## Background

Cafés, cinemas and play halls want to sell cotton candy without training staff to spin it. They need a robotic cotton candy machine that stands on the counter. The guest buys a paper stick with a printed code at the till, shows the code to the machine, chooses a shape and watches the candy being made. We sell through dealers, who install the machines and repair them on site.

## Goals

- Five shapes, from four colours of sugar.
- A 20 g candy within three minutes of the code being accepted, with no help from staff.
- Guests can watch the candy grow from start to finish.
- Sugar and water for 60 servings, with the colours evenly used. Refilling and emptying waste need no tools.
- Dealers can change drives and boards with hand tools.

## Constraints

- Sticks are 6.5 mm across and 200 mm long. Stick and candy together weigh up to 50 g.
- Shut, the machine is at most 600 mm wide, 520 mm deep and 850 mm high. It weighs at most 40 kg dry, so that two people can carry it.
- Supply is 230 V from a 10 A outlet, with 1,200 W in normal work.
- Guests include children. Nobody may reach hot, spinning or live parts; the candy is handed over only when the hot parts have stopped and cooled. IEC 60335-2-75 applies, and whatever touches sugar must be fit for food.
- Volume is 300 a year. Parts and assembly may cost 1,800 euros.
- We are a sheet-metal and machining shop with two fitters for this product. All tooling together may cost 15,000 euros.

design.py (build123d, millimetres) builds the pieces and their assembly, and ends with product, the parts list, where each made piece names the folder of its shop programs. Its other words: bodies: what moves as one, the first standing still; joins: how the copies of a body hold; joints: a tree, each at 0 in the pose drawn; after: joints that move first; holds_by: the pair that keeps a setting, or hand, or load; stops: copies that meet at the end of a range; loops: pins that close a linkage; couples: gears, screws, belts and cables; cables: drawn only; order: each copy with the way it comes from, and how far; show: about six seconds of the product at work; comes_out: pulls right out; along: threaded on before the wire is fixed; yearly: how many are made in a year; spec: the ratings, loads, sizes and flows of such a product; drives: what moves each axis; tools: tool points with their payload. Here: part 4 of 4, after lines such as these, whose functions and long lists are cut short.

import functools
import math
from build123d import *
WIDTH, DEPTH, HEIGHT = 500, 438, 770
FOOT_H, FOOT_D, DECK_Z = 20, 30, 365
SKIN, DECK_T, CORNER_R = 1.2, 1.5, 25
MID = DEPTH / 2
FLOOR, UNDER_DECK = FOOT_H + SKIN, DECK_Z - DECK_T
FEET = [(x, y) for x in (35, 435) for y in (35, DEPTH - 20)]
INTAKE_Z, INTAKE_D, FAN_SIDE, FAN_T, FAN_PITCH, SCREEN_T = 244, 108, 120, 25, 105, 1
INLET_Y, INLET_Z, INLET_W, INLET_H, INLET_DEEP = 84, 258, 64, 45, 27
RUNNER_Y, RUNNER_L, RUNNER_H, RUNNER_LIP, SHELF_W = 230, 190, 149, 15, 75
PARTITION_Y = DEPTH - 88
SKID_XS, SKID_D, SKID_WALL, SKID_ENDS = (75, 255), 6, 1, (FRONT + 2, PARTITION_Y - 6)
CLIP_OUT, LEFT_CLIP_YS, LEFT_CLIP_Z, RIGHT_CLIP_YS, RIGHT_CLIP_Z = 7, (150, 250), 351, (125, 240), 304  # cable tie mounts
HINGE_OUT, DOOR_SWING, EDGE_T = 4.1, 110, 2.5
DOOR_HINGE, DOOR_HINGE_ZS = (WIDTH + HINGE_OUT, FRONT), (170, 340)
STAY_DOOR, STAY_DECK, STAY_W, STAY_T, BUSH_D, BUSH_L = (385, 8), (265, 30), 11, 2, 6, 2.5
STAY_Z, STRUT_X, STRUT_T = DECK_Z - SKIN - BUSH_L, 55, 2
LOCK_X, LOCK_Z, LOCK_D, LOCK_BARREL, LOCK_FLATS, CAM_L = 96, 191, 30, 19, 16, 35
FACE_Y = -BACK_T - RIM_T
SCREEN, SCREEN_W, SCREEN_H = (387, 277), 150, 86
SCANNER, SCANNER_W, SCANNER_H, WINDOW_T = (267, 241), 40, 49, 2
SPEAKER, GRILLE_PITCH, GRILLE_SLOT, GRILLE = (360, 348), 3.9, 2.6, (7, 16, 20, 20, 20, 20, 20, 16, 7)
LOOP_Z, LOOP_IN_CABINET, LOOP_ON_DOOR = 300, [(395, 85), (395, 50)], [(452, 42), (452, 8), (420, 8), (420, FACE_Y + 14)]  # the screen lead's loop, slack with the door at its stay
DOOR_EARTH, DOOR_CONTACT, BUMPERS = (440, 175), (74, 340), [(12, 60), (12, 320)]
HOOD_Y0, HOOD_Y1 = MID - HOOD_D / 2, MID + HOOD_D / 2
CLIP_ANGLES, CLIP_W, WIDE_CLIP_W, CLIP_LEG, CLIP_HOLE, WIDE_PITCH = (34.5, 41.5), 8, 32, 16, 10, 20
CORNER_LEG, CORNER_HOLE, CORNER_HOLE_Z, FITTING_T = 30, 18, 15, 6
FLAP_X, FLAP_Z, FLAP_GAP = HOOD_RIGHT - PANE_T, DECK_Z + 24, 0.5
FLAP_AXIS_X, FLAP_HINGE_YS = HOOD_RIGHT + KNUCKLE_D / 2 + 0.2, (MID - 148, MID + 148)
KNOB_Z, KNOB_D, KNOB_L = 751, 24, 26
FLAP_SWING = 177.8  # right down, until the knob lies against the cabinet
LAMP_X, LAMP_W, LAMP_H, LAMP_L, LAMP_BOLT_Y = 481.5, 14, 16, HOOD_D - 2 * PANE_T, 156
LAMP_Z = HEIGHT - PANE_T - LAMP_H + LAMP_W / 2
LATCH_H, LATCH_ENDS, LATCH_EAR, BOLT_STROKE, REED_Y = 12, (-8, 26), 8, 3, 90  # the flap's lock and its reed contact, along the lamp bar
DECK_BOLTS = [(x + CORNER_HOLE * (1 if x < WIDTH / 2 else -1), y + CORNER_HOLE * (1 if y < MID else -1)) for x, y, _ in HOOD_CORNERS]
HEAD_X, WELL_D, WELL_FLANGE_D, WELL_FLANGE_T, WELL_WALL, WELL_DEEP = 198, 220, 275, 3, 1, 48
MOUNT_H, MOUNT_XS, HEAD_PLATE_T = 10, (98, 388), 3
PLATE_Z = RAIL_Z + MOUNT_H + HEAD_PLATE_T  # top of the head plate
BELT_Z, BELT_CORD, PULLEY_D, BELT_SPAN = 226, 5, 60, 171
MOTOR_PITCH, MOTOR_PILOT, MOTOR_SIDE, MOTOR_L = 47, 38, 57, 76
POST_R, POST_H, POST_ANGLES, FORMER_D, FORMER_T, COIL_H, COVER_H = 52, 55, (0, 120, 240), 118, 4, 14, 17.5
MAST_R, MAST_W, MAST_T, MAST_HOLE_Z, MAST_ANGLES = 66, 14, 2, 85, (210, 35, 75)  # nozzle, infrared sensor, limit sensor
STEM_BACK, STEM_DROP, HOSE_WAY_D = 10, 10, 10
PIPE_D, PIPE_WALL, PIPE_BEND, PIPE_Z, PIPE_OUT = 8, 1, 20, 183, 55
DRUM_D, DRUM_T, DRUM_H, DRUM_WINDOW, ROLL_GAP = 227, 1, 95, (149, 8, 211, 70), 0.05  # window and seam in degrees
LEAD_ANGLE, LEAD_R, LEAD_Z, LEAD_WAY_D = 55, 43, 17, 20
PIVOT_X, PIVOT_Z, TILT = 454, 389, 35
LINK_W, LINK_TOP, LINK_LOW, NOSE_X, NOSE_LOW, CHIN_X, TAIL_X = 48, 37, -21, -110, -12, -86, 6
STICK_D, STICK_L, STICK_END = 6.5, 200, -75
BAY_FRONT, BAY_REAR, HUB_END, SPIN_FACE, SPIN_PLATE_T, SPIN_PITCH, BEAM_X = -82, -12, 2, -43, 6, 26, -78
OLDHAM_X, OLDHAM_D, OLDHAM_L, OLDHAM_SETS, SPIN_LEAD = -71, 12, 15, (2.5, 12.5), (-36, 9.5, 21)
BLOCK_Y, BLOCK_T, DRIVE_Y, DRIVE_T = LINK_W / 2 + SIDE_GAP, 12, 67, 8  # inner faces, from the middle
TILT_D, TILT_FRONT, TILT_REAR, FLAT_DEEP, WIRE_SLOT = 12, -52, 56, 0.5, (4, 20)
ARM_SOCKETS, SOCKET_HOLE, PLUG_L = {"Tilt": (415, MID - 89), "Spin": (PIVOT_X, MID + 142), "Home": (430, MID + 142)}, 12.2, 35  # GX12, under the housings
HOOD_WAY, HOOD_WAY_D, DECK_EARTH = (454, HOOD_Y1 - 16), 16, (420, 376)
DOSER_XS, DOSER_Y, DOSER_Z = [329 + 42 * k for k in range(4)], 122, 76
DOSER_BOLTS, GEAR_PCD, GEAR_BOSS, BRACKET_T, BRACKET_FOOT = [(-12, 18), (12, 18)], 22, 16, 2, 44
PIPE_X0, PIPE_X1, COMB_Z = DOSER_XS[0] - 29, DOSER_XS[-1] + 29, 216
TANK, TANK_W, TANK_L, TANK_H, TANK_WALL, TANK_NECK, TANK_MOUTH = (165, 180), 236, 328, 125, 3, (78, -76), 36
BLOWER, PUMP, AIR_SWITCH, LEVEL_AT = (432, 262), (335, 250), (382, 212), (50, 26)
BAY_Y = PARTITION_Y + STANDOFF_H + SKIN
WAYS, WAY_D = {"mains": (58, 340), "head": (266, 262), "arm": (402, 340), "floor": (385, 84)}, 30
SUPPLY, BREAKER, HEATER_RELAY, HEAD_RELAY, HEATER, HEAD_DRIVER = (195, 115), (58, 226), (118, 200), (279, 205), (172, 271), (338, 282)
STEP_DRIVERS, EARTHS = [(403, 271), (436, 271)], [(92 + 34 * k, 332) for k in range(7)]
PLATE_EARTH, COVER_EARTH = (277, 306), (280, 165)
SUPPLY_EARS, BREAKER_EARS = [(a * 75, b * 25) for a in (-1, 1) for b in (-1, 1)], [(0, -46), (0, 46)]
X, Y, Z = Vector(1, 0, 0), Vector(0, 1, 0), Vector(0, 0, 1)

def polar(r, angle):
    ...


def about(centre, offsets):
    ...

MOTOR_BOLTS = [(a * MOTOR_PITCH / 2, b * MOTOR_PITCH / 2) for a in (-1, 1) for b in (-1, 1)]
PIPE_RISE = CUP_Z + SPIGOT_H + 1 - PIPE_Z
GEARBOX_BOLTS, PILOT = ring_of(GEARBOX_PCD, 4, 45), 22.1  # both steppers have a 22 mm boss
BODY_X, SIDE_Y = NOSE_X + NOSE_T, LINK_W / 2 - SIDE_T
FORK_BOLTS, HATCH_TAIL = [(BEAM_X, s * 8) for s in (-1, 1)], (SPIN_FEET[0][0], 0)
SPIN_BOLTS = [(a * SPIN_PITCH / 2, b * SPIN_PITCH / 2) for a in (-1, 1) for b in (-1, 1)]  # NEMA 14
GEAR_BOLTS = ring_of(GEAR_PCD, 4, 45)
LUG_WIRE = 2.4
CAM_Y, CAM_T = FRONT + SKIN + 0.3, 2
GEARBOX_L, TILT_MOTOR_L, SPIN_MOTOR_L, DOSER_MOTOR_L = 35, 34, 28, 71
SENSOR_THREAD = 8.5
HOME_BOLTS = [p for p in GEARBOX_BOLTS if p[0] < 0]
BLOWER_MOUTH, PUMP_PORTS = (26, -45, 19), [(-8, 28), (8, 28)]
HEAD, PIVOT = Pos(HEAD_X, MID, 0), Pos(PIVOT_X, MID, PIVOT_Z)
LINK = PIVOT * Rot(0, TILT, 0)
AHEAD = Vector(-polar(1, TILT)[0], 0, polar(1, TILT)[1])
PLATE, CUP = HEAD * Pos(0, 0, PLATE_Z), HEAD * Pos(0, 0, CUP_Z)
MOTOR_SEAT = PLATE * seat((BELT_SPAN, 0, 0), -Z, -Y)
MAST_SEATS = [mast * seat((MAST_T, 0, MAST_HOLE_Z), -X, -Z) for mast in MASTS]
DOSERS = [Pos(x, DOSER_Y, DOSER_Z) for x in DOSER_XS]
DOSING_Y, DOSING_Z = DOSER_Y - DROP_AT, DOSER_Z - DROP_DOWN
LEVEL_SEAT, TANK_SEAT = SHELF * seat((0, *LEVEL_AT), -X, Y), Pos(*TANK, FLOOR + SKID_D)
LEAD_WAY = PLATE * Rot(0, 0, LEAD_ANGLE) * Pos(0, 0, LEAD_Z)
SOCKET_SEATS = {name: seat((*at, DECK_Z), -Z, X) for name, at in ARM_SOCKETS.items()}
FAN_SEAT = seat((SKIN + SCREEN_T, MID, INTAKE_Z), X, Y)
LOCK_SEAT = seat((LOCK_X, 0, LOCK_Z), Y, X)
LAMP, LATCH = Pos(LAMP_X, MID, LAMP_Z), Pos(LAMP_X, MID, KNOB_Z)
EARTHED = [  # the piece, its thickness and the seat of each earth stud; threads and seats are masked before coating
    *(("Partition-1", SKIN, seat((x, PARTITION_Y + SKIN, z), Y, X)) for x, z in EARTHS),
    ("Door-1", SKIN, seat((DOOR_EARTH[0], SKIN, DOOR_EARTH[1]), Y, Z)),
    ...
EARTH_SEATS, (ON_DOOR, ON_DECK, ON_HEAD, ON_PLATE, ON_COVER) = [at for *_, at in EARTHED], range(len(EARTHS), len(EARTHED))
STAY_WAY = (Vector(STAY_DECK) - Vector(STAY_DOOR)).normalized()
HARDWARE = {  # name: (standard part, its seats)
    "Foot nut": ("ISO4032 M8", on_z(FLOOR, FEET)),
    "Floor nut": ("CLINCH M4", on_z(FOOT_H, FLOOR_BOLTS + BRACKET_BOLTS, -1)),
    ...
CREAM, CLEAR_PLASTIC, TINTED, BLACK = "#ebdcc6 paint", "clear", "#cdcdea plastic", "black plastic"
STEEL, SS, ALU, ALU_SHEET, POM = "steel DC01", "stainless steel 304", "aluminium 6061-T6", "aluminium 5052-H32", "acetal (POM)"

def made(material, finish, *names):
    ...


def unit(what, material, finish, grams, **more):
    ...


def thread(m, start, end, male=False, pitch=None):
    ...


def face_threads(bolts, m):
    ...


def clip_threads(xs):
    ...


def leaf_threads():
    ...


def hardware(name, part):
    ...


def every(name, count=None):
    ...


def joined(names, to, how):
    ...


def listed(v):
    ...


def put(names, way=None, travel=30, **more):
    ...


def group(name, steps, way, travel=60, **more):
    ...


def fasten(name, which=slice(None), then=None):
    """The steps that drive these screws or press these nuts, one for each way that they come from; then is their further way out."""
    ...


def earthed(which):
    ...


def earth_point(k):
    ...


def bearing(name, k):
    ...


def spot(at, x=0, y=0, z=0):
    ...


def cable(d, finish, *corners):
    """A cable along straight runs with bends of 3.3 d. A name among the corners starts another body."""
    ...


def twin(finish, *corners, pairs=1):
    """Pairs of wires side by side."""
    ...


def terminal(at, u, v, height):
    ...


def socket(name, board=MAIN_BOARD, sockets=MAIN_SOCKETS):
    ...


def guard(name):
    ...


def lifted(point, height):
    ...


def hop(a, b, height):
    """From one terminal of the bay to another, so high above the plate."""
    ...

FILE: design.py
def leave(a, height, way, u, v, out):
    """From a terminal of the bay through a grommet of the partition, to the depth out."""
    x, z = WAYS[way][0] + u, WAYS[way][1] + v
    return a, lifted(a, height), (x, BAY_Y + height, z), (x, out, z)


def lug(k, x=14):
    return spot(EARTH_SEATS[k], x, 0, LUG_WIRE)


def from_lug(k, height):
    return lug(k), lug(k, 25), lifted(lug(k, 25), height)


def into_drum(a, height, u, v, r):
    """From a terminal of the bay through the partition and the drum's grommet, to the radius r."""
    return *leave(a, height, "head", u, v, PARTITION_Y - 12), spot(LEAD_WAY, DRUM_D / 2 + 8, -u, v), spot(LEAD_WAY, r, -u, v)


def up_to(end, z):
    """The last upright run of a cable, from this height."""
    return (*end[:2], z), end


def to_plug(a, height, name, u=0):
    """From a terminal of the bay into an arm's plug."""
    end, z = spot(SOCKET_SEATS[name], u, 0, PLUG_L), DECK_Z - PLUG_L - 11
    return a, lifted(a, height), (a[0], BAY_Y + height, z), *up_to(end, z)


def from_socket(name, u=0):
    """From an arm's socket up to the height of the tilt axis."""
    return up_to(spot(SOCKET_SEATS[name], u, 0, -10), PIVOT_Z)[::-1]


def through_pivot(u, ahead):
    """From the spindle's socket through the hollow tilt shaft and out of its slot."""
    return *from_socket("Spin", u), (PIVOT_X + u, MID + TILT_REAR + 8, PIVOT_Z), "link", spot(LINK, u, TILT_REAR - 8, 0), spot(LINK, u, SPIN_LEAD[1], 0), spot(LINK, u, SPIN_LEAD[1], ahead)


def up_the_hood(name, u, v, x, top):
    """From the main board through the deck and up the hood's rear right corner."""
    start, (way_x, way_y) = socket(name), about(HOOD_WAY, [(u, v)])[0]
    return start, lifted(start, way_y - BAY_Y), (way_x, way_y, 232), (way_x, way_y, 404 - u), (x, HOOD_Y1 - 6, 422 - u), (x, HOOD_Y1 - 6, top)


GREY, RED, BLUE, EARTH, HOSE = "grey plastic", "red plastic", "blue plastic", "#8fae1b plastic", "white plastic"
COIL_Z, LEAD_WAY_Z = PLATE_Z + POST_H + FORMER_T, PLATE_Z + LEAD_Z
NOZZLE_END, INFRARED_END, LIMIT_END = (spot(at, STEM_DROP, 0, -STEM_BACK) for at in MAST_SEATS)
TANK_X, TANK_Y = about(TANK, [TANK_NECK])[0]
PUMP_OUT, PUMP_IN = about(PUMP, PUMP_PORTS)
MOUTH = spot(Pos(*BLOWER, FLOOR), *BLOWER_MOUTH)
SUPPLY_X, LEFT_RUN, RIGHT_RUN, HOSE_X = -99, SKIN + CLIP_OUT, WIDTH - SKIN - CLIP_OUT, PIPE_X0 - 3

# Electrics.
# Mains 230 V, 7 A at most: inlet with switch, fuse and filter - breaker C10 - 24 V supply, and through both poles of the first safety relay the heater driver - coil (1 kW).
# Earth: from the inlet to the cabinet, and from studs of their own there to supply, rear cover, deck, electrical plate, head plate and door.
# 24 V, 14.6 A from the supply, 11 A taken at most: main board (4.2 A), step drivers (1.3 A and 0.8 A a phase), and through the second safety relay the head driver (5 A).
# 5 V, 0.1 A from each board's own regulator: processors, stick and home barriers, both infrared sensors, level sensor, air switch.
# Head motor: head driver, by one cable with phases and Hall wires. Tilt and spin motors: a step driver each; the spin lead runs through the tilt shaft.
# The arm's leads end in three GX12 sockets in the deck (4, 7 and 3 pins); in the link, JST ZH plugs that pass the shaft's bore go on spin motor and stick barrier.
# Dosers (0.3 A each), pump (0.4 A), blower (1 A), fan (0.85 A), lamp (0.2 A), the flap lock's solenoid (0.13 A), the heater driver's input and the relays' coils: low-side switches of the main board.
# Each pin-out on the boards has a plug of its own. JST XH: outputs 2 ways, barriers and level sensor 3, guard board 4, lock 5, screen 6.
# JST PH: air switch 2 ways, door and flap contacts 3, infrared sensors 4, step drivers 5, head driver 6.
# Screen: 24 V and serial line from the main board; scanner and speaker hang on the screen.
# One infrared sensor on the main board holds the cup's foot at 210 C, and so its outlets at about 185 C. From 190 C on the dosers may run, and the heater is pulsed to 60% at most, which spares the cup's coat.
# The other sensor, and the coil's thermocouple, go to the guard board, whose contact opens at 230 C on the cup.
# Stop chain: a 0.3 A fuse, door contact, flap contact, the lock's bolt contact and the guard board's contact lie in series with both relays' coils, which have a diode across them.
# The main board reads the chain before and behind the bolt contact, and so finds a contact that sticks. There is no stop button and no mechanical brake.
# The flap stays locked, with or without mains, until the head driver has braked the head to a standstill and the spray has cooled it.
# An open chain also breaks the return of the step signals in hardware; the drivers keep their current, and the link holds while the stick is put in or taken out.
# The link takes the empty stick upright, and hands the candy out at 60 degrees, where it is clear of flap and roof.
# The main board adds up the pump's running time, and starts no serving that would bring the drip tray past 0.6 l until it has been emptied.
CABLES = [
    cable(6, "black rubber", (INLET_DEEP, INLET_Y, INLET_Z), (50, INLET_Y, INLET_Z), (50, INLET_Y, 300), *((LEFT_RUN, y, LEFT_CLIP_Z - 1.6) for y in (122, 272)), (56, 320, 337), (56, BAY_Y + 37, 337), (56, BAY_Y + 37, BREAKER[1] + 40)),
    cable(3, EARTH, (INLET_DEEP, INLET_Y + 12, INLET_Z), (58, INLET_Y + 12, INLET_Z), (58, INLET_Y + 12, 315), *((LEFT_RUN, y, LEFT_CLIP_Z + 3.1) for y in (126, 268)), (64, 320, 343), (64, BAY_Y + 19, 343), *from_lug(0, 19)[::-1]),
    cable(3, EARTH, *from_lug(1, 63), lifted(terminal(SUPPLY, SUPPLY_X, 18, 18), 63), terminal(SUPPLY, SUPPLY_X, 18, 18)),
    cable(3, EARTH, *from_lug(2, 65), (lug(2, 25)[0], BAY_Y + 65, COVER_EARTH[1]), lug(ON_COVER, 40), lug(ON_COVER)),
    cable(3, EARTH, *from_lug(3, DECK_EARTH[1] - BAY_Y), (lug(3, 25)[0], *lug(ON_DECK)[1:]), lug(ON_DECK)),
    cable(3, EARTH, *from_lug(4, 24), lifted(lug(ON_PLATE, 24), 24), lug(ON_PLATE, 24), lug(ON_PLATE)),
    cable(3, EARTH, lug(5), *leave(lug(5, 25), 37, "head", 8, 6, PARTITION_Y - 12), lug(ON_HEAD, 44), lug(ON_HEAD)),
    cable(5, "black rubber", (52, BAY_Y + 37, BREAKER[1] - 40), (52, BAY_Y + 37, 149), lifted(terminal(SUPPLY, SUPPLY_X, 34, 18), 37), terminal(SUPPLY, SUPPLY_X, 34, 18)),
    cable(5, "black rubber", (66, BAY_Y + 43, BREAKER[1] - 40), (66, BAY_Y + 43, 160), (108, BAY_Y + 53, 160), lifted(terminal(HEATER_RELAY, -10, 0, 32), 53), terminal(HEATER_RELAY, -10, 0, 32)),
    cable(5, "black rubber", *hop(terminal(HEATER_RELAY, -10, 11, 32), terminal(HEATER, -57, -10, 20), 53)),
    cable(5, "white rubber", *into_drum(terminal(HEATER, 57, -12, 20), 43, -1.4, -3.5, 90), *up_to(spot(LEAD_WAY, LEAD_R, 1.4, COIL_Z - LEAD_WAY_Z), LEAD_WAY_Z - 3.5)),
    cable(2, "yellow plastic", *into_drum(guard("probe"), 31, -0.5, 4.5, 90), *up_to(spot(LEAD_WAY, LEAD_R, -2.9, COIL_Z - LEAD_WAY_Z), LEAD_WAY_Z + 4.5)),
    cable(2.5, GREY, *into_drum(socket("infrared"), 25, 4.5, 1.5, 100), *up_to(INFRARED_END, LEAD_WAY_Z + 1.5)),
    cable(2.5, GREY, *into_drum(guard("limit"), 55, -4.5, 2.5, 100), *up_to(LIMIT_END, LEAD_WAY_Z + 2.5)),
    cable(5, RED, *hop(terminal(SUPPLY, SUPPLY_X, -30, 18), socket("supply"), 41)),
    cable(5, RED, *hop(terminal(SUPPLY, SUPPLY_X, -12, 18), terminal(HEAD_RELAY, 0, -10, 32), 59)),
    cable(5, RED, *hop(terminal(HEAD_RELAY, 10, 10, 32), terminal(HEAD_DRIVER, -28, -24, 18), 59)),
    cable(4, RED, *hop(terminal(SUPPLY, SUPPLY_X, -21, 18), terminal(STEP_DRIVERS[0], 0, -4, 54), 69)),
    cable(4, RED, *hop(terminal(STEP_DRIVERS[0], 0, 5, 54), terminal(STEP_DRIVERS[1], 0, 5, 54), 69)),
    cable(3, BLUE, *hop(socket("guard"), guard("main"), 33)),
    cable(3, BLUE, *hop(guard("relay"), terminal(HEATER_RELAY, 11, -10, 32), 47)),
    cable(3, BLUE, *hop(terminal(HEATER_RELAY, 11, 0, 32), terminal(HEAD_RELAY, -11, 0, 32), 47)),
    cable(2.5, GREY, *hop(socket("heater"), terminal(HEATER, 57, 25, 20), 49)),
    cable(2.5, GREY, *hop(socket("head"), terminal(HEAD_DRIVER, 0, -24, 18), 37)),
    *(cable(2.5, GREY, *hop(socket(name), terminal(at, 0, -24, 54), 65)) for name, at in zip(("tilt", "spin"), STEP_DRIVERS)),
    cable(6, "black rubber", *leave(terminal(HEAD_DRIVER, 10, 24, 18), 43, "arm", -5, -3, MID + 82), (HEAD_X + BELT_SPAN, MID + 57, PLATE_Z + MOTOR_L - 9), (HEAD_X + BELT_SPAN, MID + MOTOR_SIDE / 2, PLATE_Z + MOTOR_L - 9)),
    cable(4, "black rubber", *leave(terminal(STEP_DRIVERS[0], 0, 24, 54), 69, "arm", 3, 5, MID + 92), (ARM_SOCKETS["Tilt"][0], MID - 18, 316), *up_to(spot(SOCKET_SEATS["Tilt"], 0, 0, PLUG_L), 316)),
    cable(4, "black rubber", *from_socket("Tilt"), (ARM_SOCKETS["Tilt"][0], MID - 133, PIVOT_Z), (PIVOT_X - 21, MID - 133, PIVOT_Z)),
    cable(3, "black rubber", *to_plug(terminal(STEP_DRIVERS[1], 0, 24, 54), 65, "Spin", 1.5)),
    cable(2.5, GREY, *to_plug(socket("stick"), 61, "Spin", -1.5)),
    cable(2.5, GREY, *to_plug(socket("home"), 58, "Home")),
    cable(3, "black rubber", *through_pivot(-1.5, 21), *(spot(LINK, x, SPIN_LEAD[1], z) for x, z in ((-12, 23.5), (-22, 31), (SPIN_LEAD[0], 31))), spot(LINK, *SPIN_LEAD)),
    cable(2.5, GREY, *through_pivot(1.5, 22), spot(LINK, -16, 15, 24), spot(LINK, BEAM_X, 15, 25), spot(LINK, BEAM_X, 15, 15.5)),
    cable(2.5, GREY, *from_socket("Home"), (ARM_SOCKETS["Home"][0], MID + 120, PIVOT_Z), *((PIVOT_X - 42, MID + y, PIVOT_Z) for y in (96, 56)), (PIVOT_X - 30, MID + 56, PIVOT_Z)),
    *twin("white plastic", *up_the_hood("lamp", -2, 2, LAMP_X + 4, 725), (LAMP_X - 8.2, HOOD_Y1 - 6, 745), (LAMP_X - 8.2, HOOD_Y1 - 6, LAMP_Z + 4.5), (LAMP_X - 8.2, MID + LAMP_L / 2 - 20, LAMP_Z + 4.5)),

    *twin("white plastic", *up_the_hood("flap", 2, -2, LAMP_X + 10, LAMP_Z + 4.5), (LAMP_X + 9, MID + REED_Y + 14, LAMP_Z + 4.5)),
    *twin("white plastic", *up_the_hood("lock", 0, 0, LAMP_X + 7, 730), *((LAMP_X + 2.5, y, KNOB_Z - 2.4) for y in (HOOD_Y1 - 6, MID + LATCH_ENDS[1] - 1)), pairs=2),  # solenoid and bolt contact
    *twin(RED, *leave(socket("fan"), 71, "mains", -7, 4, MID + 112), (15, MID + 95, 270), (15, MID + 75, INTAKE_Z), (15, MID + FAN_SIDE / 2, INTAKE_Z)),
    *(cable(3, "black rubber", *leave(socket(f"doser {k + 1}"), 25 + 3.5 * k, "floor", 3.3 * k - 5, 3, 305), (x, 225, DOSER_Z), (x, DOSER_Y + BRACKET_T + DOSER_MOTOR_L, DOSER_Z)) for k, x in enumerate(DOSER_XS)),
    cable(3, "black rubber", *leave(socket("blower"), 40, "floor", 7, -2, 332), (BLOWER[0], BLOWER[1] + 32, 74), (BLOWER[0], BLOWER[1] + 12, 74), (BLOWER[0], BLOWER[1] + 12, FLOOR + 40)),
    cable(3, "black rubber", *leave(socket("pump"), 40, "floor", -7, -2, 300), (PUMP[0], PUMP[1] - 20, 68), (PUMP[0], PUMP[1] - 20, FLOOR + 30)),
    cable(2.5, GREY, *leave(socket("air"), 44, "floor", -1, -7, AIR_SWITCH[1] + 8), (AIR_SWITCH[0] + 2, AIR_SWITCH[1] + 8, FLOOR + 18)),
    cable(2.5, GREY, *leave(socket("water"), 47, "floor", -3.5, -3.5, 325), *((spot(LEVEL_SEAT, 0, 0, 21)[0], y, 80) for y in (305, RUNNER_Y - LEVEL_AT[0])), spot(LEVEL_SEAT, 0, 0, 21), spot(LEVEL_SEAT, 0, 0, 12)),
    *twin("white plastic", *leave(socket("door"), 50, "floor", 0, 8, 322), (385, 322, 186), (385, 200, 206), (297, 170, 206), (297, 120, 206), (297, 120, 345), (297, 21, 345), (DOOR_CONTACT[0] + 14, 21, DOOR_CONTACT[1] + 5)),
    cable(4.5, "black rubber", *leave(socket("screen"), 52, "floor", 3, -3, 312), (480, 290, 100), (RIGHT_RUN, 172, 130), *((RIGHT_RUN, y, RIGHT_CLIP_Z - 2) for y in (172, 100)), *((*p, LOOP_Z) for p in LOOP_IN_CABINET), "door", *((*p, LOOP_Z) for p in LOOP_ON_DOOR)),
    cable(3, EARTH, *from_lug(6, 15), (WAYS["arm"][0] - 2, BAY_Y + 15, 332), (WAYS["arm"][0] - 2, PARTITION_Y - 17, 332), (474, PARTITION_Y - 42, 310), *((RIGHT_RUN, y, RIGHT_CLIP_Z + 2.5) for y in (270, 100)), (400, 70, 310), "door", (450, 24, 310), (DOOR_EARTH[0], 12, 290), (DOOR_EARTH[0], 6, 210), lug(ON_DOOR, 26), lug(ON_DOOR)),
    cable(2.5, GREY, "door", (SCANNER[0] + 22, -4, SCANNER[1] + 10), (SCREEN[0] - 82, -4, SCANNER[1] + 10), (SCREEN[0] - 76, -12, SCANNER[1] + 10), (SCREEN[0] - 65, -12, SCANNER[1] + 10)),
    *twin(RED, "door", (SPEAKER[0], FACE_Y + 6, SPEAKER[1] - 9), (SPEAKER[0], FACE_Y + 6, SPEAKER[1] - 12), (SPEAKER[0], FACE_Y + 11, SPEAKER[1] - 22), (SPEAKER[0], FACE_Y + 11, SCREEN[1] + 38)),
    # Hoses: blower to dosing pipe, dosing pipe to centre pipe, blower to air switch, tank to pump, pump to nozzle
    cable(8, HOSE, MOUTH, (MOUTH[0], 199, MOUTH[2]), (PIPE_X1 + 3, 158, DOSING_Z), (PIPE_X1 + 3, DOSING_Y + 16, DOSING_Z)),
    cable(8, HOSE, (HOSE_X, DOSING_Y, DOSING_Z + 16), (HOSE_X, DOSING_Y, PIPE_Z), (HOSE_X, MID, PIPE_Z), (HEAD_X + PIPE_OUT + 14, MID, PIPE_Z)),
    cable(4, HOSE, (BLOWER[0] - 18, BLOWER[1] - 18, FLOOR + 28), (BLOWER[0] - 18, BLOWER[1] - 18, 64), (*AIR_SWITCH, 64), (*AIR_SWITCH, FLOOR + 24)),
    cable(6, HOSE, (TANK_X, TANK_Y, FLOOR + SKID_D + TANK_WALL), (TANK_X, TANK_Y, 197), (PUMP_IN[0], 190, 197), (*PUMP_IN, 197), (*PUMP_IN, FLOOR + 44)),
    cable(6, HOSE, (*PUMP_OUT, FLOOR + 44), (*PUMP_OUT, 196), (160, PUMP_OUT[1], 196), *up_to(NOZZLE_END, 196)),
]

TILT_MOTOR = "geared stepper motor, 3 N m at the output: NEMA 17, 42 x 34, 1.3 A, with planetary gearbox 27:1"
SPIN_MOTOR = "NEMA 14 stepper 35 x 28, D shaft 5, 0.12 N m, 0.8 A"
HEAD_MOTOR = "brushless motor 57 mm, 24 V 100 W, 3000 rpm, with Hall sensors"
DOSER_MOTOR = "planetary gear motor 28 mm, 24 V 5 W, 60 rpm, 0.6 N m, shaft 6 with two flats"
FAN, LOCK = "axial fan 120 x 120 x 25 with brushless motor, 24 V 20 W, 290 m3/h, 360 Pa", "cam lock 19 x 17 with 30 mm head, quarter turn with stops"
LIFT_OFF, FRICTION = "weld-on flag hinge 8 x 40, 10 kg a pair", "clear torque hinge 40 x 36, 1 N m, 180 degrees"
FLAP_LOCK = "spring-locked solenoid bolt lock 34 x 14 x 12, 24 V 3 W, 300 N, with bolt contact 24 V 1 A"
FOUR, PINS = range(1, 5), {"Tilt": 4, "Spin": 7, "Home": 3}

product = {
    "name": "Countertop cotton candy robot",
    "yearly": 300,
    "pieces": {
        **made(STEEL, CREAM, "Shell", "Front frame", "Rear frame", "Rear cover", "Partition", "Rail", "Runner", "Shelf runner", "Comb", "Keeper strut", "Deck", "Deck tab", "Hinge tab", "Door", "Door edge", "Panel face", "Front housing", "Rear housing", "Housing cap"),
        **made(STEEL, "#2f4a5c paint", "Intake screen"),
        **made("mild steel S235", CREAM, "Skid"),
        **made("galvanised steel DX51D", "zinc steel", "Electrical plate", "Doser bracket"),
        **made("ABS", "#ebdcc6 plastic", "Panel back"),
        **made("acrylic", "white plastic", "Panel rim"),
        **made("acrylic", CLEAR_PLASTIC, "Scanner window", "Hood wall", "Vent roof", "Hood top", "Front pane", "Rear pane", "Sill", "Flap", "Knob"),
        **made("aluminium 6063-T6", "#c9bba6 paint", "Lamp bar"),
        **made(SS, CREAM, "Well flange"),
        **made(SS, "#3a3632 paint", "Well wall"),
        **made(SS, "#151413 paint", "Liner floor", "Air ring", "Head plate", "Air drum", "Drain spout", "Mast"),
        **made(SS, "stainless steel", "Door stay", "Air duct", "Duct floor", "Belt guard", "Head shaft", "Centre pipe", "Dosing pipe"),
        **made("stainless steel 303", "stainless steel", "Inner spacer", "Tilt shaft", "Spindle", "Auger", "Coupling", "Tilt spacer"),
        **made("stainless steel 430", CREAM, "Head cup"),  # its PTFE coat radiates like sugar (0.9), so the infrared sensors read it alike clean or filmed
        **made("PTFE", BLACK, "Coil cover"),
        **made(ALU, "aluminium", "Bearing housing", "Outer spacer", "Slinger", "Head pulley", "Motor pulley", "Deflector", "Pipe holder", "Drive plate", "Spin plate", "Home disc"),
        **made(ALU, CREAM, "Front block", "Rear block", "Link", "Head lid"),
        **made(ALU_SHEET, CREAM, "Link side", "Link hatch", "Nose plate"),
        **made(ALU_SHEET, "aluminium", "Arm plate"),
        **made("phenolic laminate", "#9a7b4f plastic", "Coil former"),
        **made(POM, "white plastic", "Doser seat", "Doser body", "Link stop"),
        **made("felt", "grey felt", "Felt washer"),
        **made("PP", "#dfe3e0 plastic", "Canister", "Drip tray"),
        **made("HDPE", "#eef0ea plastic", "Water tank"),
        **made("FR4", "green", "Main board", "Guard board"),
        "Foot": unit("rubber foot with stud 30 x 20, M8 x 20, 39 kg", "rubber", "black rubber", 29, threads=[thread(8, (0, 0, 0), (0, 0, 20), male=True)]),
        "Tie mount": unit("self-adhesive cable tie mount 19 x 19 with its tie", "PA6", "white plastic", 1),
        "Stay bush": unit("spacer bush 6 x 4.1 x 2.5", SS, "stainless steel", 0.3),
        "Link rest": {"bought": "FOOT 8x2"},
        "Handle": unit("die-cast recessed pull handle 152 x 26, rear mounted, 1000 N", "aluminium A380", "black paint", 80),
        "Mains inlet": unit("snap-in IEC C14 inlet 250 V 10 A with two-pole switch, fuse and filter", "PA6 V0", BLACK, 70),
        "Fan frame": unit(FAN, "PBT-GF30", BLACK, 190), "Fan rotor": unit(FAN, "PBT-GF30", BLACK, 70),
        "Door bumper": unit("self-adhesive rubber bumper 12 x 15", "rubber", "black rubber", 2),
        "Earth washer": unit("toothed lock washer DIN 6798 A 4.3", "spring steel", "zinc steel", 0.1),
        "Shaft bush": unit("cable bush for an 8 mm hole", "PA6", BLACK, 0.3),
        "Bay grommet": unit("rubber grommet 30 x 24", "rubber", "black rubber", 3),
        "Deck grommet": unit("membrane grommet for a 16 mm hole, which stretches over the plugs", "rubber", "black rubber", 1),
        "Drum grommet": unit("rubber grommet 20 x 16", "silicone", "black rubber", 1),
        "Hose grommet": unit("rubber grommet 10 x 6", "silicone", "black rubber", 0.5),
        **{f"{name} socket": unit(f"GX12 panel socket, {n} pins, 125 V 3 A", "zinc", "nickel", 6, threads=[thread(12, (0, 0, 0), (0, 0, 9.5), True, 1)]) for name, n in PINS.items()},
        **{f"{name} plug": unit(f"GX12 cable plug, {n} contacts, 125 V 3 A", "zinc", "nickel", 12, threads=[thread(12, (0, 0, 4.5), (0, 0, 9.5), False, 1)]) for name, n in PINS.items()},
        "Socket nut": unit("panel nut M12 x 1", "brass", "nickel", 1, threads=[thread(12, (0, 0, DECK_T), (0, 0, DECK_T + 2), False, 1)]),
        "Earth lug": unit("insulated ring terminal M4, 1.5 mm2", "copper", "tin", 1),
        "Frame knuckle": unit(LIFT_OFF + ": pin half", "mild steel S235", CREAM, 12), "Door knuckle": unit(LIFT_OFF + ": socket half", "mild steel S235", CREAM, 8),
        "Lock barrel": unit(LOCK, "zinc", "#16283f paint", 26, threads=[thread(LOCK_BARREL, (0, 0, 0), (0, 0, CAM_Y), True, 1)]),
        "Lock plug": unit(LOCK, "zinc", "chrome", 18, threads=[thread(4, (0, 0, CAM_Y + CAM_T - 0.2), (0, 0, CAM_Y - 7))]),
        "Lock cam": unit("lock cam 35 x 16 x 2, square 7", "mild steel S235", "zinc steel", 9), "Cam washer": unit("washer ISO 7093 M4", SS, "stainless steel", 0.6),
        "Lock nut": unit("thin nut M19 x 1", "mild steel S235", "zinc steel", 3, threads=[thread(LOCK_BARREL, (0, 0, SKIN), (0, 0, SKIN + 3), False, 1)]),
        "Door magnet": unit("self-adhesive door magnet 28 x 10 x 12", "ABS", "white plastic", 8),
        "Door contact": unit("self-adhesive reed door switch 28 x 14 x 7, 24 V 0.5 A", "ABS", "white plastic", 4),
        "Flap lock": unit(FLAP_LOCK, "steel", "#c9bba6 paint", 26), "Lock bolt": unit(FLAP_LOCK, SS, "stainless steel", 2),
        "Strike": unit("strike pin M4 x 14 with mushroom head", SS, "stainless steel", 4, threads=[thread(4, (0, 0, 0), (0, 0, -14), male=True)]),
        "Flap magnet": unit("self-adhesive door magnet 28 x 8 x 4, poles at its ends", "ABS", "white plastic", 3),
        "Flap contact": unit("self-adhesive reed door switch 28 x 8 x 4, 24 V 0.5 A", "ABS", "white plastic", 2),
        "Scanner": unit("code scanner module 5 V 1 W", "ABS", "#a9aaa4 plastic", 40),
        "Touch screen": unit("7 inch touch screen module 24 V 5 W with controller and amplifier", "glass", "#3f6fe0 plastic", 290),
        "Speaker": unit("self-adhesive speaker 42 x 26, 8 ohm 2 W", "ABS", "#4a443c plastic", 12),
        "Corner bracket": unit("clear three-way corner bracket 30, M3", "PC", TINTED, 14, threads=[thread(3, (0, CORNER_HOLE, CORNER_HOLE_Z), (FITTING_T, CORNER_HOLE, CORNER_HOLE_Z)), thread(3, (CORNER_HOLE, 0, CORNER_HOLE_Z), (CORNER_HOLE, FITTING_T, CORNER_HOLE_Z))]),
        "Roof clip": unit("clear angle bracket 16 x 16 x 8, M3", "PC", TINTED, 1, threads=clip_threads([0])),
        "Wide clip": unit("clear angle bracket 16 x 16 x 32, M3", "PC", TINTED, 6, threads=clip_threads([-WIDE_PITCH / 2, WIDE_PITCH / 2])),
        "Sill leaf": unit(FRICTION, "PC", TINTED, 9), "Flap leaf": unit(FRICTION, "PC", TINTED, 7, threads=leaf_threads()),
        "LED strip": unit("self-adhesive LED strip 8 mm, 24 V 4 W", "FR4", "white plastic", 6),
        "Rubber mount": unit("rubber buffer mount 10 x 10 M4, two studs 10 mm", "rubber NR", "black rubber", 4, threads=[thread(4, (0, 0, 0), (0, 0, -10), True), thread(4, (0, 0, MOUNT_H), (0, 0, MOUNT_H + 10), True)]),
        "Nozzle": unit("misting nozzle M8 x 1 with elbow for 6 mm hose", SS, "stainless steel", 16, threads=[thread(8, (0, 0, 0), (0, 0, 9), True, 1)]),
        "Infrared sensor": unit("infrared thermometer M8 x 1, 5 V", SS, "black paint", 12, threads=[thread(8, (0, 0, 0), (0, 0, 9), True, 1)]),
        **{f"{name} bearing {ring}": {"bought": f"BEARING {size}"} for name, size in (("Head", 6003), ("Tilt", 6001), ("Spin", 6801)) for ring in ("outer", "inner")},
        "Housing circlip": unit("internal circlip DIN 472 35 x 1.5", "spring steel", "blackened steel", 3, flexible=True),
        "Shaft circlip": unit("external circlip DIN 471 17 x 1", "spring steel", "blackened steel", 1, flexible=True),
        "Head belt": unit("endless round PU belt 5 x 500", "TPU", "green", 12),
        "Head motor": unit(HEAD_MOTOR, "aluminium", "black paint", 886, threads=face_threads(MOTOR_BOLTS, 5)), "Head motor shaft": unit(HEAD_MOTOR, "steel", "ground steel", 14),
        "Coil": unit("litz induction coil 92 mm in a ferrite pot, 1000 W, with thermocouple and thermal fuse", "copper", "copper", 280),
        "Union": unit("push-in union for 8 mm tube", POM, "white plastic", 5),
        "Elbow": unit("push-in elbow for 8 mm tube", POM, "white plastic", 6),
        "Tilt motor": unit(TILT_MOTOR, "steel", "black paint", 490, threads=face_threads(GEARBOX_BOLTS, 3)), "Tilt output": unit(TILT_MOTOR, "steel", "ground steel", 12),
        "Spin motor": unit(SPIN_MOTOR, "steel", "black paint", 125, threads=face_threads(SPIN_BOLTS, 3)), "Spin motor shaft": unit(SPIN_MOTOR, "steel", "ground steel", 5),
        "Home sensor": unit("slotted light barrier 4 mm, 5 V", "PC", BLACK, 5, threads=[thread(3, (x, DRIVE_Y, z), (x, DRIVE_Y - SENSOR_THREAD, z)) for x, z in HOME_BOLTS]),
        "Stick sensor": unit("slotted light barrier 14 mm, 5 V", "PC", BLACK, 3, threads=[thread(3, (x, SIDE_Y, z), (x, SIDE_Y - SENSOR_THREAD, z)) for x, z in FORK_BOLTS]),
        "Lip seal": unit("shaft seal 12 x 21 x 4", "rubber NBR", "black rubber", 2),
        "Spin coupling": unit("Oldham coupling 12 x 15, bores 5, 0.4 N m", "aluminium", "aluminium", 3, threads=[thread(3, (0, OLDHAM_D / 2, z), (0, 2.5, z)) for z in OLDHAM_SETS]),
        "Pipe seal": unit("shaft seal 8 x 14 x 4, PTFE lip, food grade, 250 C", "PTFE", "white plastic", 1),
        "Grip ring": {"bought": "ORING 6x1.5", "material": "silicone"},
        "Face ring": {"bought": "ORING 22x2", "material": "silicone"},
        "Spout grommet": unit("top-hat sealing grommet 26 x 21, food grade", "silicone", "white rubber", 3),
        "Stick": unit("paper stick 6.5 x 200", "card", "white", 5, prop=True),
        "Doser motor": unit(DOSER_MOTOR, "steel", "zinc steel", 174, threads=face_threads(GEAR_BOLTS, 3)), "Doser motor shaft": unit(DOSER_MOTOR, "steel", "ground steel", 6),
        "Canister cap": unit("sealing plug for a 26 mm neck, food grade", "silicone", "white rubber", 6),
        "Tank cap": unit("dust cap for a 36 mm neck with hose hole", "LDPE", "white plastic", 7),
        "Blower": unit("centrifugal blower 70 mm, 24 V 24 W, 4 kPa, with pressure tap", "PC-ABS", BLACK, 110),
        "Pump": unit("diaphragm water pump 24 V 10 W, food grade", "PP", "white plastic", 150),
        "Air switch": unit("air pressure switch 1 kPa", "PC", GREY, 15),
        "Level sensor": unit("capacitive level sensor 5 V", "ABS", "white plastic", 12),
        "DC supply": unit("switching power supply 230 V to 24 V, 350 W, in a vented case with covered terminals", "aluminium", "aluminium", 760, threads=[thread(4, (x, 0, z), (x, 4.5, z)) for x, z in SUPPLY_EARS]),
        "Breaker": unit("two-pole circuit breaker C10 with earth leakage trip, on a screw base", "PA6 V0", "white plastic", 200),
        "Safety relay": unit("two-pole power relay 250 V 25 A, coil 24 V", "PBT-GF30 V0", BLACK, 70),
        "Heater driver": unit("induction heater driver 230 V 1200 W, with heat sink and its own cooling fan", "aluminium", "aluminium", 520),
        "Head driver": unit("brushless motor driver 24 V 8 A", "aluminium", "black paint", 160),
        "Step driver": unit("stepper driver 24 V 2.2 A with DIP switches", "aluminium", "black paint", 100),
        **{name: hardware(name, part) for name, (part, _) in HARDWARE.items()},
    },
    "bodies": {
        "frame": ["Shell-1"],
        "link": ["Link-1", "Link side-1", "Link hatch-1", "Nose plate-1", "Spin plate-1", "Stick sensor-1", "Spin motor-1", "Lip seal-1", "Tilt shaft-1", "Shaft bush-1", "Tilt output-1", "Coupling-1", "Home disc-1",
                 *(c for n in ("Spin bearing outer", "Tilt bearing inner", "Tilt spacer", "Felt washer") for c in every(n, 2)),
                 *(c for n in ("Spin motor screw", "Spin plate screw", "Nose screw", "Tail screw", "Fork screw", "Side screw", "Hatch screw", "Link set screw", "Hub set screw", "Gearbox set screw") for c in every(n))],
        "spindle": ["Spindle-1", "Spin motor shaft-1", "Spin coupling-1", *every("Spindle set screw"), *every("Grip ring", 2), *every("Spin bearing inner", 2)],
        "stick": ["Stick-1"],
        "head": ["Head shaft-1", "Pipe seal-1", "Head cup-1", "Head lid-1", "Deflector-1", "Slinger-1", "Inner spacer-1", "Head pulley-1", "Shaft circlip-1", "Pulley set screw-1", "Centre screw-1", *every("Head bearing inner", 2), *every("Cup screw"), *every("Lid screw")],
        "head rotor": ["Head motor shaft-1", "Motor pulley-1", "Pulley set screw-2"],
        **{f"auger {k}": [f"Auger-{k}", f"Doser motor shaft-{k}", f"Auger screw-{k}"] for k in FOUR},
        "fan": ["Fan rotor-1"],
        "door": ["Door-1", "Door edge-1", "Lock barrel-1", "Lock nut-1", "Door magnet-1", "Panel back-1", "Panel rim-1", "Panel face-1", "Scanner window-1", "Scanner-1", "Touch screen-1", "Speaker-1",
                 *(f"Earth {n}-{ON_DOOR + 1}" for n in ("stud", "lug", "washer", "nut")), *(f"Stay {n}-1" for n in ("stud", "bush", "washer", "nut")),
                 *every("Door knuckle", 2), *every("Door bumper", 2), *(c for n in ("Panel stud", "Panel nut", "Screen stud", "Screen nut") for c in every(n))],
        "stay": ["Door stay-1"],
        "lock": ["Lock plug-1", "Lock cam-1", "Cam washer-1", "Cam screw-1"],
        "flap": ["Flap-1", "Knob-1", "Flap magnet-1", "Strike-1", *every("Flap leaf", 2), *every("Flap screw")],
        "bolt": ["Lock bolt-1"],
    },
    "joins": [
        # TIG seams, stitched; the studs are welded by capacitor discharge
        *joined(["Front frame-1", "Rear frame-1", "Partition-1", *every("Rail", 2), "Runner-1", "Shelf runner-1", *every("Skid", 2), *every("Frame knuckle", 2)], "Shell-1", "weld"),
        *joined(["Comb-1", "Keeper strut-1"], "Rail-1", "weld"), *joined("Keeper strut-1", "Front frame-1", "weld"), *joined(["Deck tab-1", *every("Hinge tab", 2)], "Deck-1", "weld"),
        *joined("Door edge-1", "Door-1", "weld"), *joined(every("Door knuckle", 2), "Door edge-1", "weld"), *joined(every("Panel stud") + every("Screen stud"), "Panel face-1", "weld"),
        *joined("Housing cap-1", "Front housing-1", "weld"), *joined("Housing cap-2", "Rear housing-1", "weld"),
        *joined(["Well flange-1", "Liner floor-1"], "Well wall-1", "weld"), *joined("Air ring-1", "Liner floor-1", "weld"),
        *joined(["Air drum-1", "Drain spout-1", *every("Mast", 3)], "Head plate-1", "weld"), *joined("Duct floor-1", "Air duct-1", "weld"),
        *joined(every("Fan stud") + every("Handle stud") + every("Floor nut") + every("Ledge nut"), "Shell-1", "press"), *joined(every("Rail nut")[:2], "Rail-1", "press"), *joined(every("Rail nut")[2:], "Rail-2", "press"),
        *joined(every("Level stud"), "Shelf runner-1", "press"), *joined(every("Frame nut"), "Rear frame-1", "press"), *([f"Seat insert-{k}", f"Doser seat-{k}", "press"] for k in FOUR),
        *joined(every("Unit nut") + every("Board standoff"), "Electrical plate-1", "press"), *joined(every("Bay standoff"), "Partition-1", "press"),
        *([stud, piece, "press"] for stud, (piece, *_) in zip(every("Earth stud"), EARTHED)), *joined("Stay stud-1", "Door-1", "press"), *joined("Stay stud-2", "Deck-1", "press"),
        *joined("Mains inlet-1", "Shell-1", "snap"), *joined(every("Bay grommet", 4), "Partition-1", "snap"), *joined("Deck grommet-1", "Deck-1", "snap"),
        *joined("Drum grommet-1", "Air drum-1", "snap"), *joined("Hose grommet-1", "Head plate-1", "snap"), *joined("Flap magnet-1", "Flap-1", "glue"),
        *joined(["Door magnet-1", *every("Door bumper", 2)], "Door-1", "glue"), *joined("Door contact-1", "Front frame-1", "glue"), *joined(["Scanner window-1", "Speaker-1"], "Panel face-1", "glue"),
        *joined(["LED strip-1", "Flap contact-1"], "Lamp bar-1", "glue"), *joined("Coil-1", "Coil former-1", "glue"), *joined(every("Tie mount", 4), "Shell-1", "glue"), *joined("Link rest-1", "Deck-1", "glue"),
        *joined([*every("Head bearing inner", 2), "Pipe seal-1"], "Head shaft-1", "press"),
        *joined("Housing circlip-1", "Bearing housing-1", "snap"), *joined("Shaft circlip-1", "Head shaft-1", "snap"),
        *joined("Tilt bearing outer-1", "Front block-1", "press"), *joined("Tilt bearing outer-2", "Rear block-1", "press"),
        *joined([*every("Tilt bearing inner", 2), "Shaft bush-1"], "Tilt shaft-1", "glue"), *joined(every("Spin bearing outer", 2), "Link-1", "glue"),  # retaining compound of the grade that a puller parts
        *joined("Lip seal-1", "Link-1", "press"), *joined(every("Spin bearing inner", 2), "Spindle-1", "press"),
        *joined(every("Grip ring", 2), "Spindle-1", "snap"),  # each O-ring is folded, and springs open in its groove
        *joined("Union-1", "Centre pipe-1", "press"), *joined(every("Elbow", 2), "Dosing pipe-1", "press"),  # pushed in, and held by toothed collets that a release ring opens
        *([f"{a}-{k}", f"{b}-{k}", "press"] for a, b in (("Spout grommet", "Doser body"), ("Canister", "Spout grommet"), ("Canister cap", "Canister")) for k in FOUR),
        *joined("Tank cap-1", "Water tank-1", "rests"), *(["Water tank-1", name, "rests"] for name in every("Skid", 2)), *joined("Well flange-1", "Deck-1", "rests"), *(["Drip tray-1", name, "rests"] for name in ("Runner-1", "Shelf runner-1")),
    ],
    "joints": [
        {"name": "tilt", "type": "hinge", "on": "frame", "moves": "link", "at": spot(PIVOT), "axis": [0, 1, 0], "range": [-TILT, 90 - TILT]},
        {"name": "spin", "type": "hinge", "on": "link", "moves": "spindle", "at": spot(LINK, NOSE_X), "axis": list(AHEAD)},
        {"name": "stick", "type": "slide", "on": "spindle", "moves": "stick", "at": spot(LINK, NOSE_X), "axis": list(AHEAD), "range": [0, 40], "comes_out": True, "holds_by": ["Grip ring-1", "Stick-1"]},
        {"name": "head", "type": "hinge", "on": "frame", "moves": "head", "at": spot(CUP), "axis": [0, 0, 1]},
        {"name": "head rotor", "type": "hinge", "on": "frame", "moves": "head rotor", "at": spot(MOTOR_SEAT), "axis": [0, 0, 1]},
        *({"name": f"doser {k}", "type": "hinge", "on": "frame", "moves": f"auger {k}", "at": spot(at), "axis": [0, 1, 0]} for k, at in zip(FOUR, DOSERS)),
        {"name": "fan", "type": "hinge", "on": "frame", "moves": "fan", "at": spot(FAN_SEAT), "axis": [1, 0, 0]},
        {"name": "door", "type": "hinge", "on": "frame", "moves": "door", "at": [*DOOR_HINGE, DOOR_HINGE_ZS[0]], "axis": [0, 0, 1], "range": [0, DOOR_SWING], "after": {"lock": 90}},
        {"name": "stay", "type": "hinge", "on": "door", "moves": "stay", "at": [*STAY_DOOR, STAY_Z], "axis": [0, 0, 1]},
        {"name": "lock", "type": "hinge", "on": "door", "moves": "lock", "at": spot(LOCK_SEAT), "axis": [0, -1, 0], "range": [0, 90], "holds_by": ["Lock barrel-1", "Lock plug-1"]},
        {"name": "flap", "type": "hinge", "on": "frame", "moves": "flap", "at": [FLAP_AXIS_X, MID, FLAP_Z], "axis": [0, 1, 0], "range": [0, FLAP_SWING], "holds_by": ["Sill leaf-1", "Flap leaf-1"], "after": {"bolt": BOLT_STROKE}},
        {"name": "bolt", "type": "slide", "on": "frame", "moves": "bolt", "at": spot(LATCH), "axis": [0, 1, 0], "range": [0, BOLT_STROKE]},
    ],
    "stops": [{"joint": "door", "at": DOOR_SWING, "between": ["Door stay-1", "Stay bush-2"]}, {"joint": "door", "at": 0, "between": ["Door bumper-1", "Front frame-1"]},
              {"joint": "flap", "at": FLAP_SWING, "between": ["Knob-1", "Shell-1"]}, {"joint": "flap", "at": 0, "between": ["Flap-1", "Front pane-1"]},
              {"joint": "tilt", "at": 90 - TILT, "between": ["Link-1", "Link stop-1"]}],
    "loops": [{"between": ["stay", "frame"], "type": "slot", "at": [*STAY_DECK, STAY_Z], "axis": [0, 0, 1], "along": list(STAY_WAY)}],
    "couples": [{"follows": "head rotor", "drive": "head", "between": ["Motor pulley-1", "Head pulley-1"], "belt": "Head belt-1"}],
    "drives": [
        {"joint": "tilt", "by": ["Tilt motor-1", "Tilt output-1"], "rated": 2.5, "peak": 3, "speed": 60},
        {"joint": "spin", "by": ["Spin motor-1", "Spin motor shaft-1"], "rated": 0.08, "peak": 0.12, "speed": 2400},
        {"joint": "head", "by": ["Head motor-1", "Head motor shaft-1"], "rated": 0.3, "peak": 0.5, "speed": 18000},
        *({"joint": f"doser {k}", "by": [f"Doser motor-{k}", f"Doser motor shaft-{k}"], "rated": 0.5, "peak": 0.6, "speed": 360} for k in FOUR),
        {"joint": "fan", "by": ["Fan frame-1", "Fan rotor-1"], "rated": 0.026, "peak": 0.04, "speed": 30600},
        {"joint": "bolt", "by": ["Flap lock-1", "Lock bolt-1"], "rated": 1.5, "peak": 3, "speed": 60},
    ],
    "tools": [{"on": "Spindle-1", "at": spot(LINK, STICK_END - STICK_L), "payload_kg": 0.05}],
    "cables": CABLES,
    "order": [
        put("Shell-1"), *fasten("Floor nut"),
        put(["Runner-1", *every("Skid", 2)], Z, 400), *group("right runner", [put("Shelf runner-1"), *fasten("Level stud")], Z, 400), *fasten("Fan stud"), *fasten("Handle stud"),
        *group("rear rail", [put("Rail-2"), *fasten("Rail nut", slice(2, 4))], Y, 150),
        *group("front rail", [put("Rail-1"), *fasten("Rail nut", slice(2)), put(["Comb-1", "Keeper strut-1"], -Y)], -Y, 160),
        *group("partition", [put("Partition-1"), *fasten("Bay standoff"), *fasten("Earth stud", slice(ON_DOOR))], Y, 110),
        *(step for k, (x, y) in enumerate(DECK_BOLTS) for step in fasten("Ledge nut", slice(k, k + 1), then=[[0, 60 if y > MID else -60, 0]])),
        put("Front frame-1", -Y), *group("rear frame", [put("Rear frame-1"), *fasten("Frame nut")], Y), put(every("Frame knuckle", 2), X),
        put(every("Foot", 4), -Z), *(put(nut, path=[[0, 0, 35], [30 if x < WIDTH / 2 else -30, 0, 0], [0, 60 if y > MID else -60, 0]]) for nut, (x, y) in zip(every("Foot nut"), FEET)),
        put(every("Tie mount", 4)[:2], path=[[60, 0, 0], [0, 0, 40]]), put(every("Tie mount", 4)[2:], path=[[-60, 0, 0], [0, 0, 90]]),
        put("Handle-1", X), put("Handle-2", -X), *fasten("Handle nut", then=[[0, 0, 60]]), put("Mains inlet-1", -X, 40), put(every("Bay grommet", 4), Y, 10), put("Door contact-1", Y, 10),
        put("Intake screen-1", X, 40), put(["Fan frame-1", "Fan rotor-1"], X, 40), *group("duct", [put("Air duct-1"), put("Duct floor-1", X, 80)], X, 40), *fasten("Fan nut"),
        put("Level sensor-1", path=[[20, 0, 0], [0, 0, 40], [0, -250, 0]]), *fasten("Level nut", then=[[0, 0, 40], [0, -250, 0]]),
        put(["Blower-1", "Pump-1", "Air switch-1"], Z, 60), *fasten("Floor screw", then=[[0, 0, 50], [0, -330, 0]]),
        *group("electrics", [
            put("Electrical plate-1"), *fasten("Unit nut"), *fasten("Board standoff"), *earth_point(ON_PLATE), put("DC supply-1", Y), *fasten("Supply screw"),
            put(["Breaker-1", *every("Safety relay", 2), "Heater driver-1", "Head driver-1", *every("Step driver", 2)], Y), *fasten("Unit screw"), put(["Main board-1", "Guard board-1"], Y), *fasten("Board screw")], Y, 100),
        *fasten("Bay screw"), *earthed(slice(ON_DOOR)),
        *group("dosers", [
            put("Doser bracket-1"), *(put([f"Doser motor-{k}", f"Doser motor shaft-{k}"], Y) for k in FOUR), *fasten("Gearmotor screw"),
            put(every("Doser seat", 4), -Y), *fasten("Seat insert"), *fasten("Doser screw"),
            put("Dosing pipe-1", -X, 200), *fasten("Pipe set screw"), put("Elbow-1", -X), put("Elbow-2", X)], None, path=[[0, 0, 25], [-14, 0, 0], [0, -200, 0]]),
        *fasten("Bracket screw", then=[[0, 0, 30], [0, -120, 0]]),
        put(every("Rubber mount", 4), Z),
        *group("head unit", [
            put("Head plate-1"), put("Drain spout-1", -Z), put(["Air drum-1", *every("Mast", 3)], Z), *earth_point(ON_HEAD),
            put("Drum grommet-1", Vector(*polar(1, LEAD_ANGLE)), 10), put("Hose grommet-1", -Z, 10), *fasten("Pipe hanger"), *fasten("Hanger screw"),
            *group("bearing housing", [put("Bearing housing-1"), put(bearing("Head", 1), Z, 60), put(["Outer spacer-1", "Inner spacer-1"], Z, 50), put(bearing("Head", 2), Z), put("Housing circlip-1", Z, 10)], Z, 100),
            *fasten("Housing screw"), put(["Head motor-1", "Head motor shaft-1"], Z), *fasten("Motor screw"), put("Slinger-1", Z, 60), *fasten("Coil post"), *fasten("Post screw"),
            *group("coil", [put("Coil former-1"), put("Coil-1", Z)], Z), put("Coil cover-1", Z), *fasten("Former screw"), put("Head shaft-1", Z, 140), put("Pipe seal-1", Z),
            put(["Head pulley-1", "Motor pulley-1"], -Z, 40), *fasten("Pulley set screw"), put("Shaft circlip-1", -Z, 10),
            put("Head belt-1", in_place="wound"),  # the endless belt is stretched over the pulleys' rims
            *(put(name, path=[listed(Vector(*polar(14, a))), [0, 0, 60]]) for name, a in zip(["Nozzle-1", *every("Infrared sensor", 2)], MAST_ANGLES)), *fasten("Mast nut", then=[[0, 0, 60]]),
            put("Head cup-1", Z), *fasten("Cup screw"), *group("lid", [put("Head lid-1"), put("Deflector-1", -Z), *fasten("Centre screw")], Z), *fasten("Lid screw"),
            put("Belt guard-1", -Z, 40), *fasten("Guard screw"), *group("centre pipe", [put("Pipe holder-1"), put("Centre pipe-1", -Z, 150), *fasten("Holder set screw")], -Z, 150), *fasten("Holder screw")], Z, 220),
        *fasten("Mount nut"), put("Union-1", X),
        *group("tank", [put("Water tank-1"), put("Tank cap-1", Z)], -Y, 360), put("Drip tray-1", -Y, 360),
        *(step for k in FOUR for step in group(f"cartridge {k}", [
            put(f"Doser body-{k}"), put([f"Auger-{k}", f"Face ring-{k}"], Y, 80), *fasten("Auger screw", slice(k - 1, k)), put(f"Spout grommet-{k}", Z), put(f"Canister-{k}", Z), put(f"Canister cap-{k}", Z)], -Y, 150)),
        *fasten("Cartridge screw"),
        *group("door", [
            put("Door-1"), *fasten("Stay stud", slice(1)), put("Door edge-1", Y), put(every("Door knuckle", 2), X), *earth_point(ON_DOOR), put(["Door magnet-1", *every("Door bumper", 2)], Y),
            *group("panel", [put("Panel face-1"), *fasten("Panel stud"), *fasten("Screen stud"), put(["Scanner window-1", "Speaker-1", "Touch screen-1"], Y), put("Scanner-1", Y), *fasten("Screen nut"), put("Panel rim-1", Y, 40), put("Panel back-1", Y, 40)], -Y),
            *fasten("Panel nut"), put(["Lock barrel-1", "Lock plug-1"], -Y), put("Lock nut-1", Y), put("Lock cam-1", Y), put("Cam washer-1", Y), *fasten("Cam screw"),
            put("Stay bush-1", -Z), put("Door stay-1", -Z), *fasten("Stay washer", slice(1), then=[[0, 30, 0]]), *fasten("Stay nut", slice(1), then=[[0, 30, 0]])], None, path=[[0, 0, 32], [0, -100, 0]]),
        *group("deck", [
            put("Deck-1"), *fasten("Stay stud", slice(1, 2)), put(["Deck tab-1", *every("Hinge tab", 2)], Z), *earth_point(ON_DECK), put("Deck grommet-1", Z, 10), put(["Link rest-1", "Link stop-1"], Z), put("Stay bush-2", -Z),
            put([f"{name} socket-1" for name in PINS], Z), put(every("Socket nut", 3), -Z),
            *group("arm", [
                put("Link-1"), *fasten("Tail screw"),
                *group("spin drive", [put("Spin plate-1"), put(["Spin motor-1", "Spin motor shaft-1"], -AHEAD), *fasten("Spin motor screw"), put("Spin coupling-1", AHEAD)], Y), *fasten("Spin plate screw"),
                *group("spindle", [put("Spindle-1"), put("Grip ring-2", AHEAD), put("Grip ring-1", AHEAD), put(bearing("Spin", 1), AHEAD), put(bearing("Spin", 2), -AHEAD, 40)], AHEAD),
                *fasten("Spindle set screw"), put("Lip seal-1", AHEAD), put("Nose plate-1", AHEAD), *fasten("Nose screw"),
                put("Link side-1", Y), *fasten("Side screw"), *group("hatch", [put("Link hatch-1"), put("Stick sensor-1", -Y), *fasten("Fork screw")], Y), *fasten("Hatch screw"),
                put("Tilt shaft-1", -Y, 90), *fasten("Link set screw"), *(put(f"{name}-{k}", way, 40) for name in ("Tilt spacer", "Felt washer") for k, way in ((1, -Y), (2, Y))),
                *group("front block", [put("Front block-1"), put(bearing("Tilt", 1), Y)], -Y), *group("rear block", [put("Rear block-1"), put(bearing("Tilt", 2), -Y)], Y),
                put("Coupling-1", -Y), put("Home disc-1", Y), *fasten("Hub set screw"), put("Shaft bush-1", Y),
                *group("tilt drive", [put("Drive plate-1"), put(["Tilt motor-1", "Tilt output-1"], -Y), *fasten("Gearbox screw")], -Y), *fasten("Gearbox set screw")], Z),
            *group("home sensor", [put("Drive plate-2"), put("Home sensor-1", -Y), *fasten("Home screw")], -X),
            put("Arm plate-1", -Z), *fasten("Arm screw"),
            *group("front housing", [put("Front housing-1"), put("Housing cap-1", -Y)], Z), *group("rear housing", [put("Rear housing-1"), put("Housing cap-2", Y)], Z), *fasten("Wrap screw"),
            put([f"{name} plug-1" for name in PINS], -Z)], Z, 60),

        *(put(f"Stay {name}-2", path=[[0, 0, -14], [-40, 97, 0], [0, 0, 60]]) for name in ("washer", "nut")),
        *group("well liner", [put("Well flange-1"), put("Well wall-1", -Z), *group("liner floor", [put("Liner floor-1"), put("Air ring-1", Z)], -Z)], Z, 80), put("Stick-1", AHEAD, 40),
        *(step for k, (name, way) in enumerate((("Front pane", Y), ("Rear pane", -Y))) for step in group(name.lower(), [
            put(f"{name}-1"), put([*every("Corner bracket", 4)[2 * k:2 * k + 2], *every("Roof clip", 4)[2 * k:2 * k + 2], f"Wide clip-{k + 1}"], way), *fasten("Pane screw", slice(6 * k, 6 * k + 6))], Z)),
        *fasten("Deck screw"), *fasten("Tab screw"),
        *group("lamp", [put("Lamp bar-1"), put("LED strip-1", -X), put("Flap contact-1", X), put(["Flap lock-1", "Lock bolt-1"], -Z), *fasten("Lock screw")], Z), *fasten("Lamp screw"),
        put("Hood wall-1", -X), put("Vent roof-1", Z), put("Hood top-1", Z), *fasten("Roof screw"), *fasten("Top screw"),
        put("Sill-1", X), *fasten("Sill screw"),
        *group("flap", [put("Flap-1"), *(put([f"Sill leaf-{k}", f"Flap leaf-{k}"], X) for k in (1, 2)), *fasten("Flap screw"), put("Knob-1", X), put(["Strike-1", "Flap magnet-1"], -X)], X, aside={"Lock bolt-1": [0, BOLT_STROKE, 0]}),
        *fasten("Leaf screw"),
        *group("cover", [put("Rear cover-1"), *earth_point(ON_COVER)], Y), *fasten("Cover screw"),
    ],
    "show": [
        {"move": {"tilt": 90 - TILT, "bolt": BOLT_STROKE}, "seconds": 0.9},
        {"move": {"flap": 90}, "seconds": 0.6},
        {"move": {"flap": 0}, "seconds": 0.6},
        {"move": {"bolt": 0, "tilt": -33, "head": 720, "fan": 720, "doser 1": 180, "doser 2": 180, "spin": 180}, "seconds": 1.5},
        {"move": {"tilt": -12, "head": 3600, "fan": 3600, "doser 1": 540, "doser 2": 540, "doser 3": 360, "doser 4": 360, "spin": 1440}, "seconds": 2.2, "steady": True},
        {"move": {"tilt": 0, "head": 4320, "fan": 4320, "spin": 1800}, "seconds": 0.8},
    ],
    "spec": {"size": [535, 465, 770], "grams": 33000, "volts": 230, "watts": 1200, "hot": {"Head cup-1": 210}, "flows": [
        {"of": "air", "bar": 0.02, "in": [PIPE_X1 + 3, DOSING_Y + 14, DOSING_Z], "out": [PIPE_X0 - 3, DOSING_Y, DOSING_Z + 14], "bore": 5},
        {"of": "air", "bar": 0.02, "in": [HEAD_X + PIPE_OUT + 12, MID, PIPE_Z], "out": [HEAD_X, MID, PIPE_Z + PIPE_RISE - 2], "bore": 5}]},
}
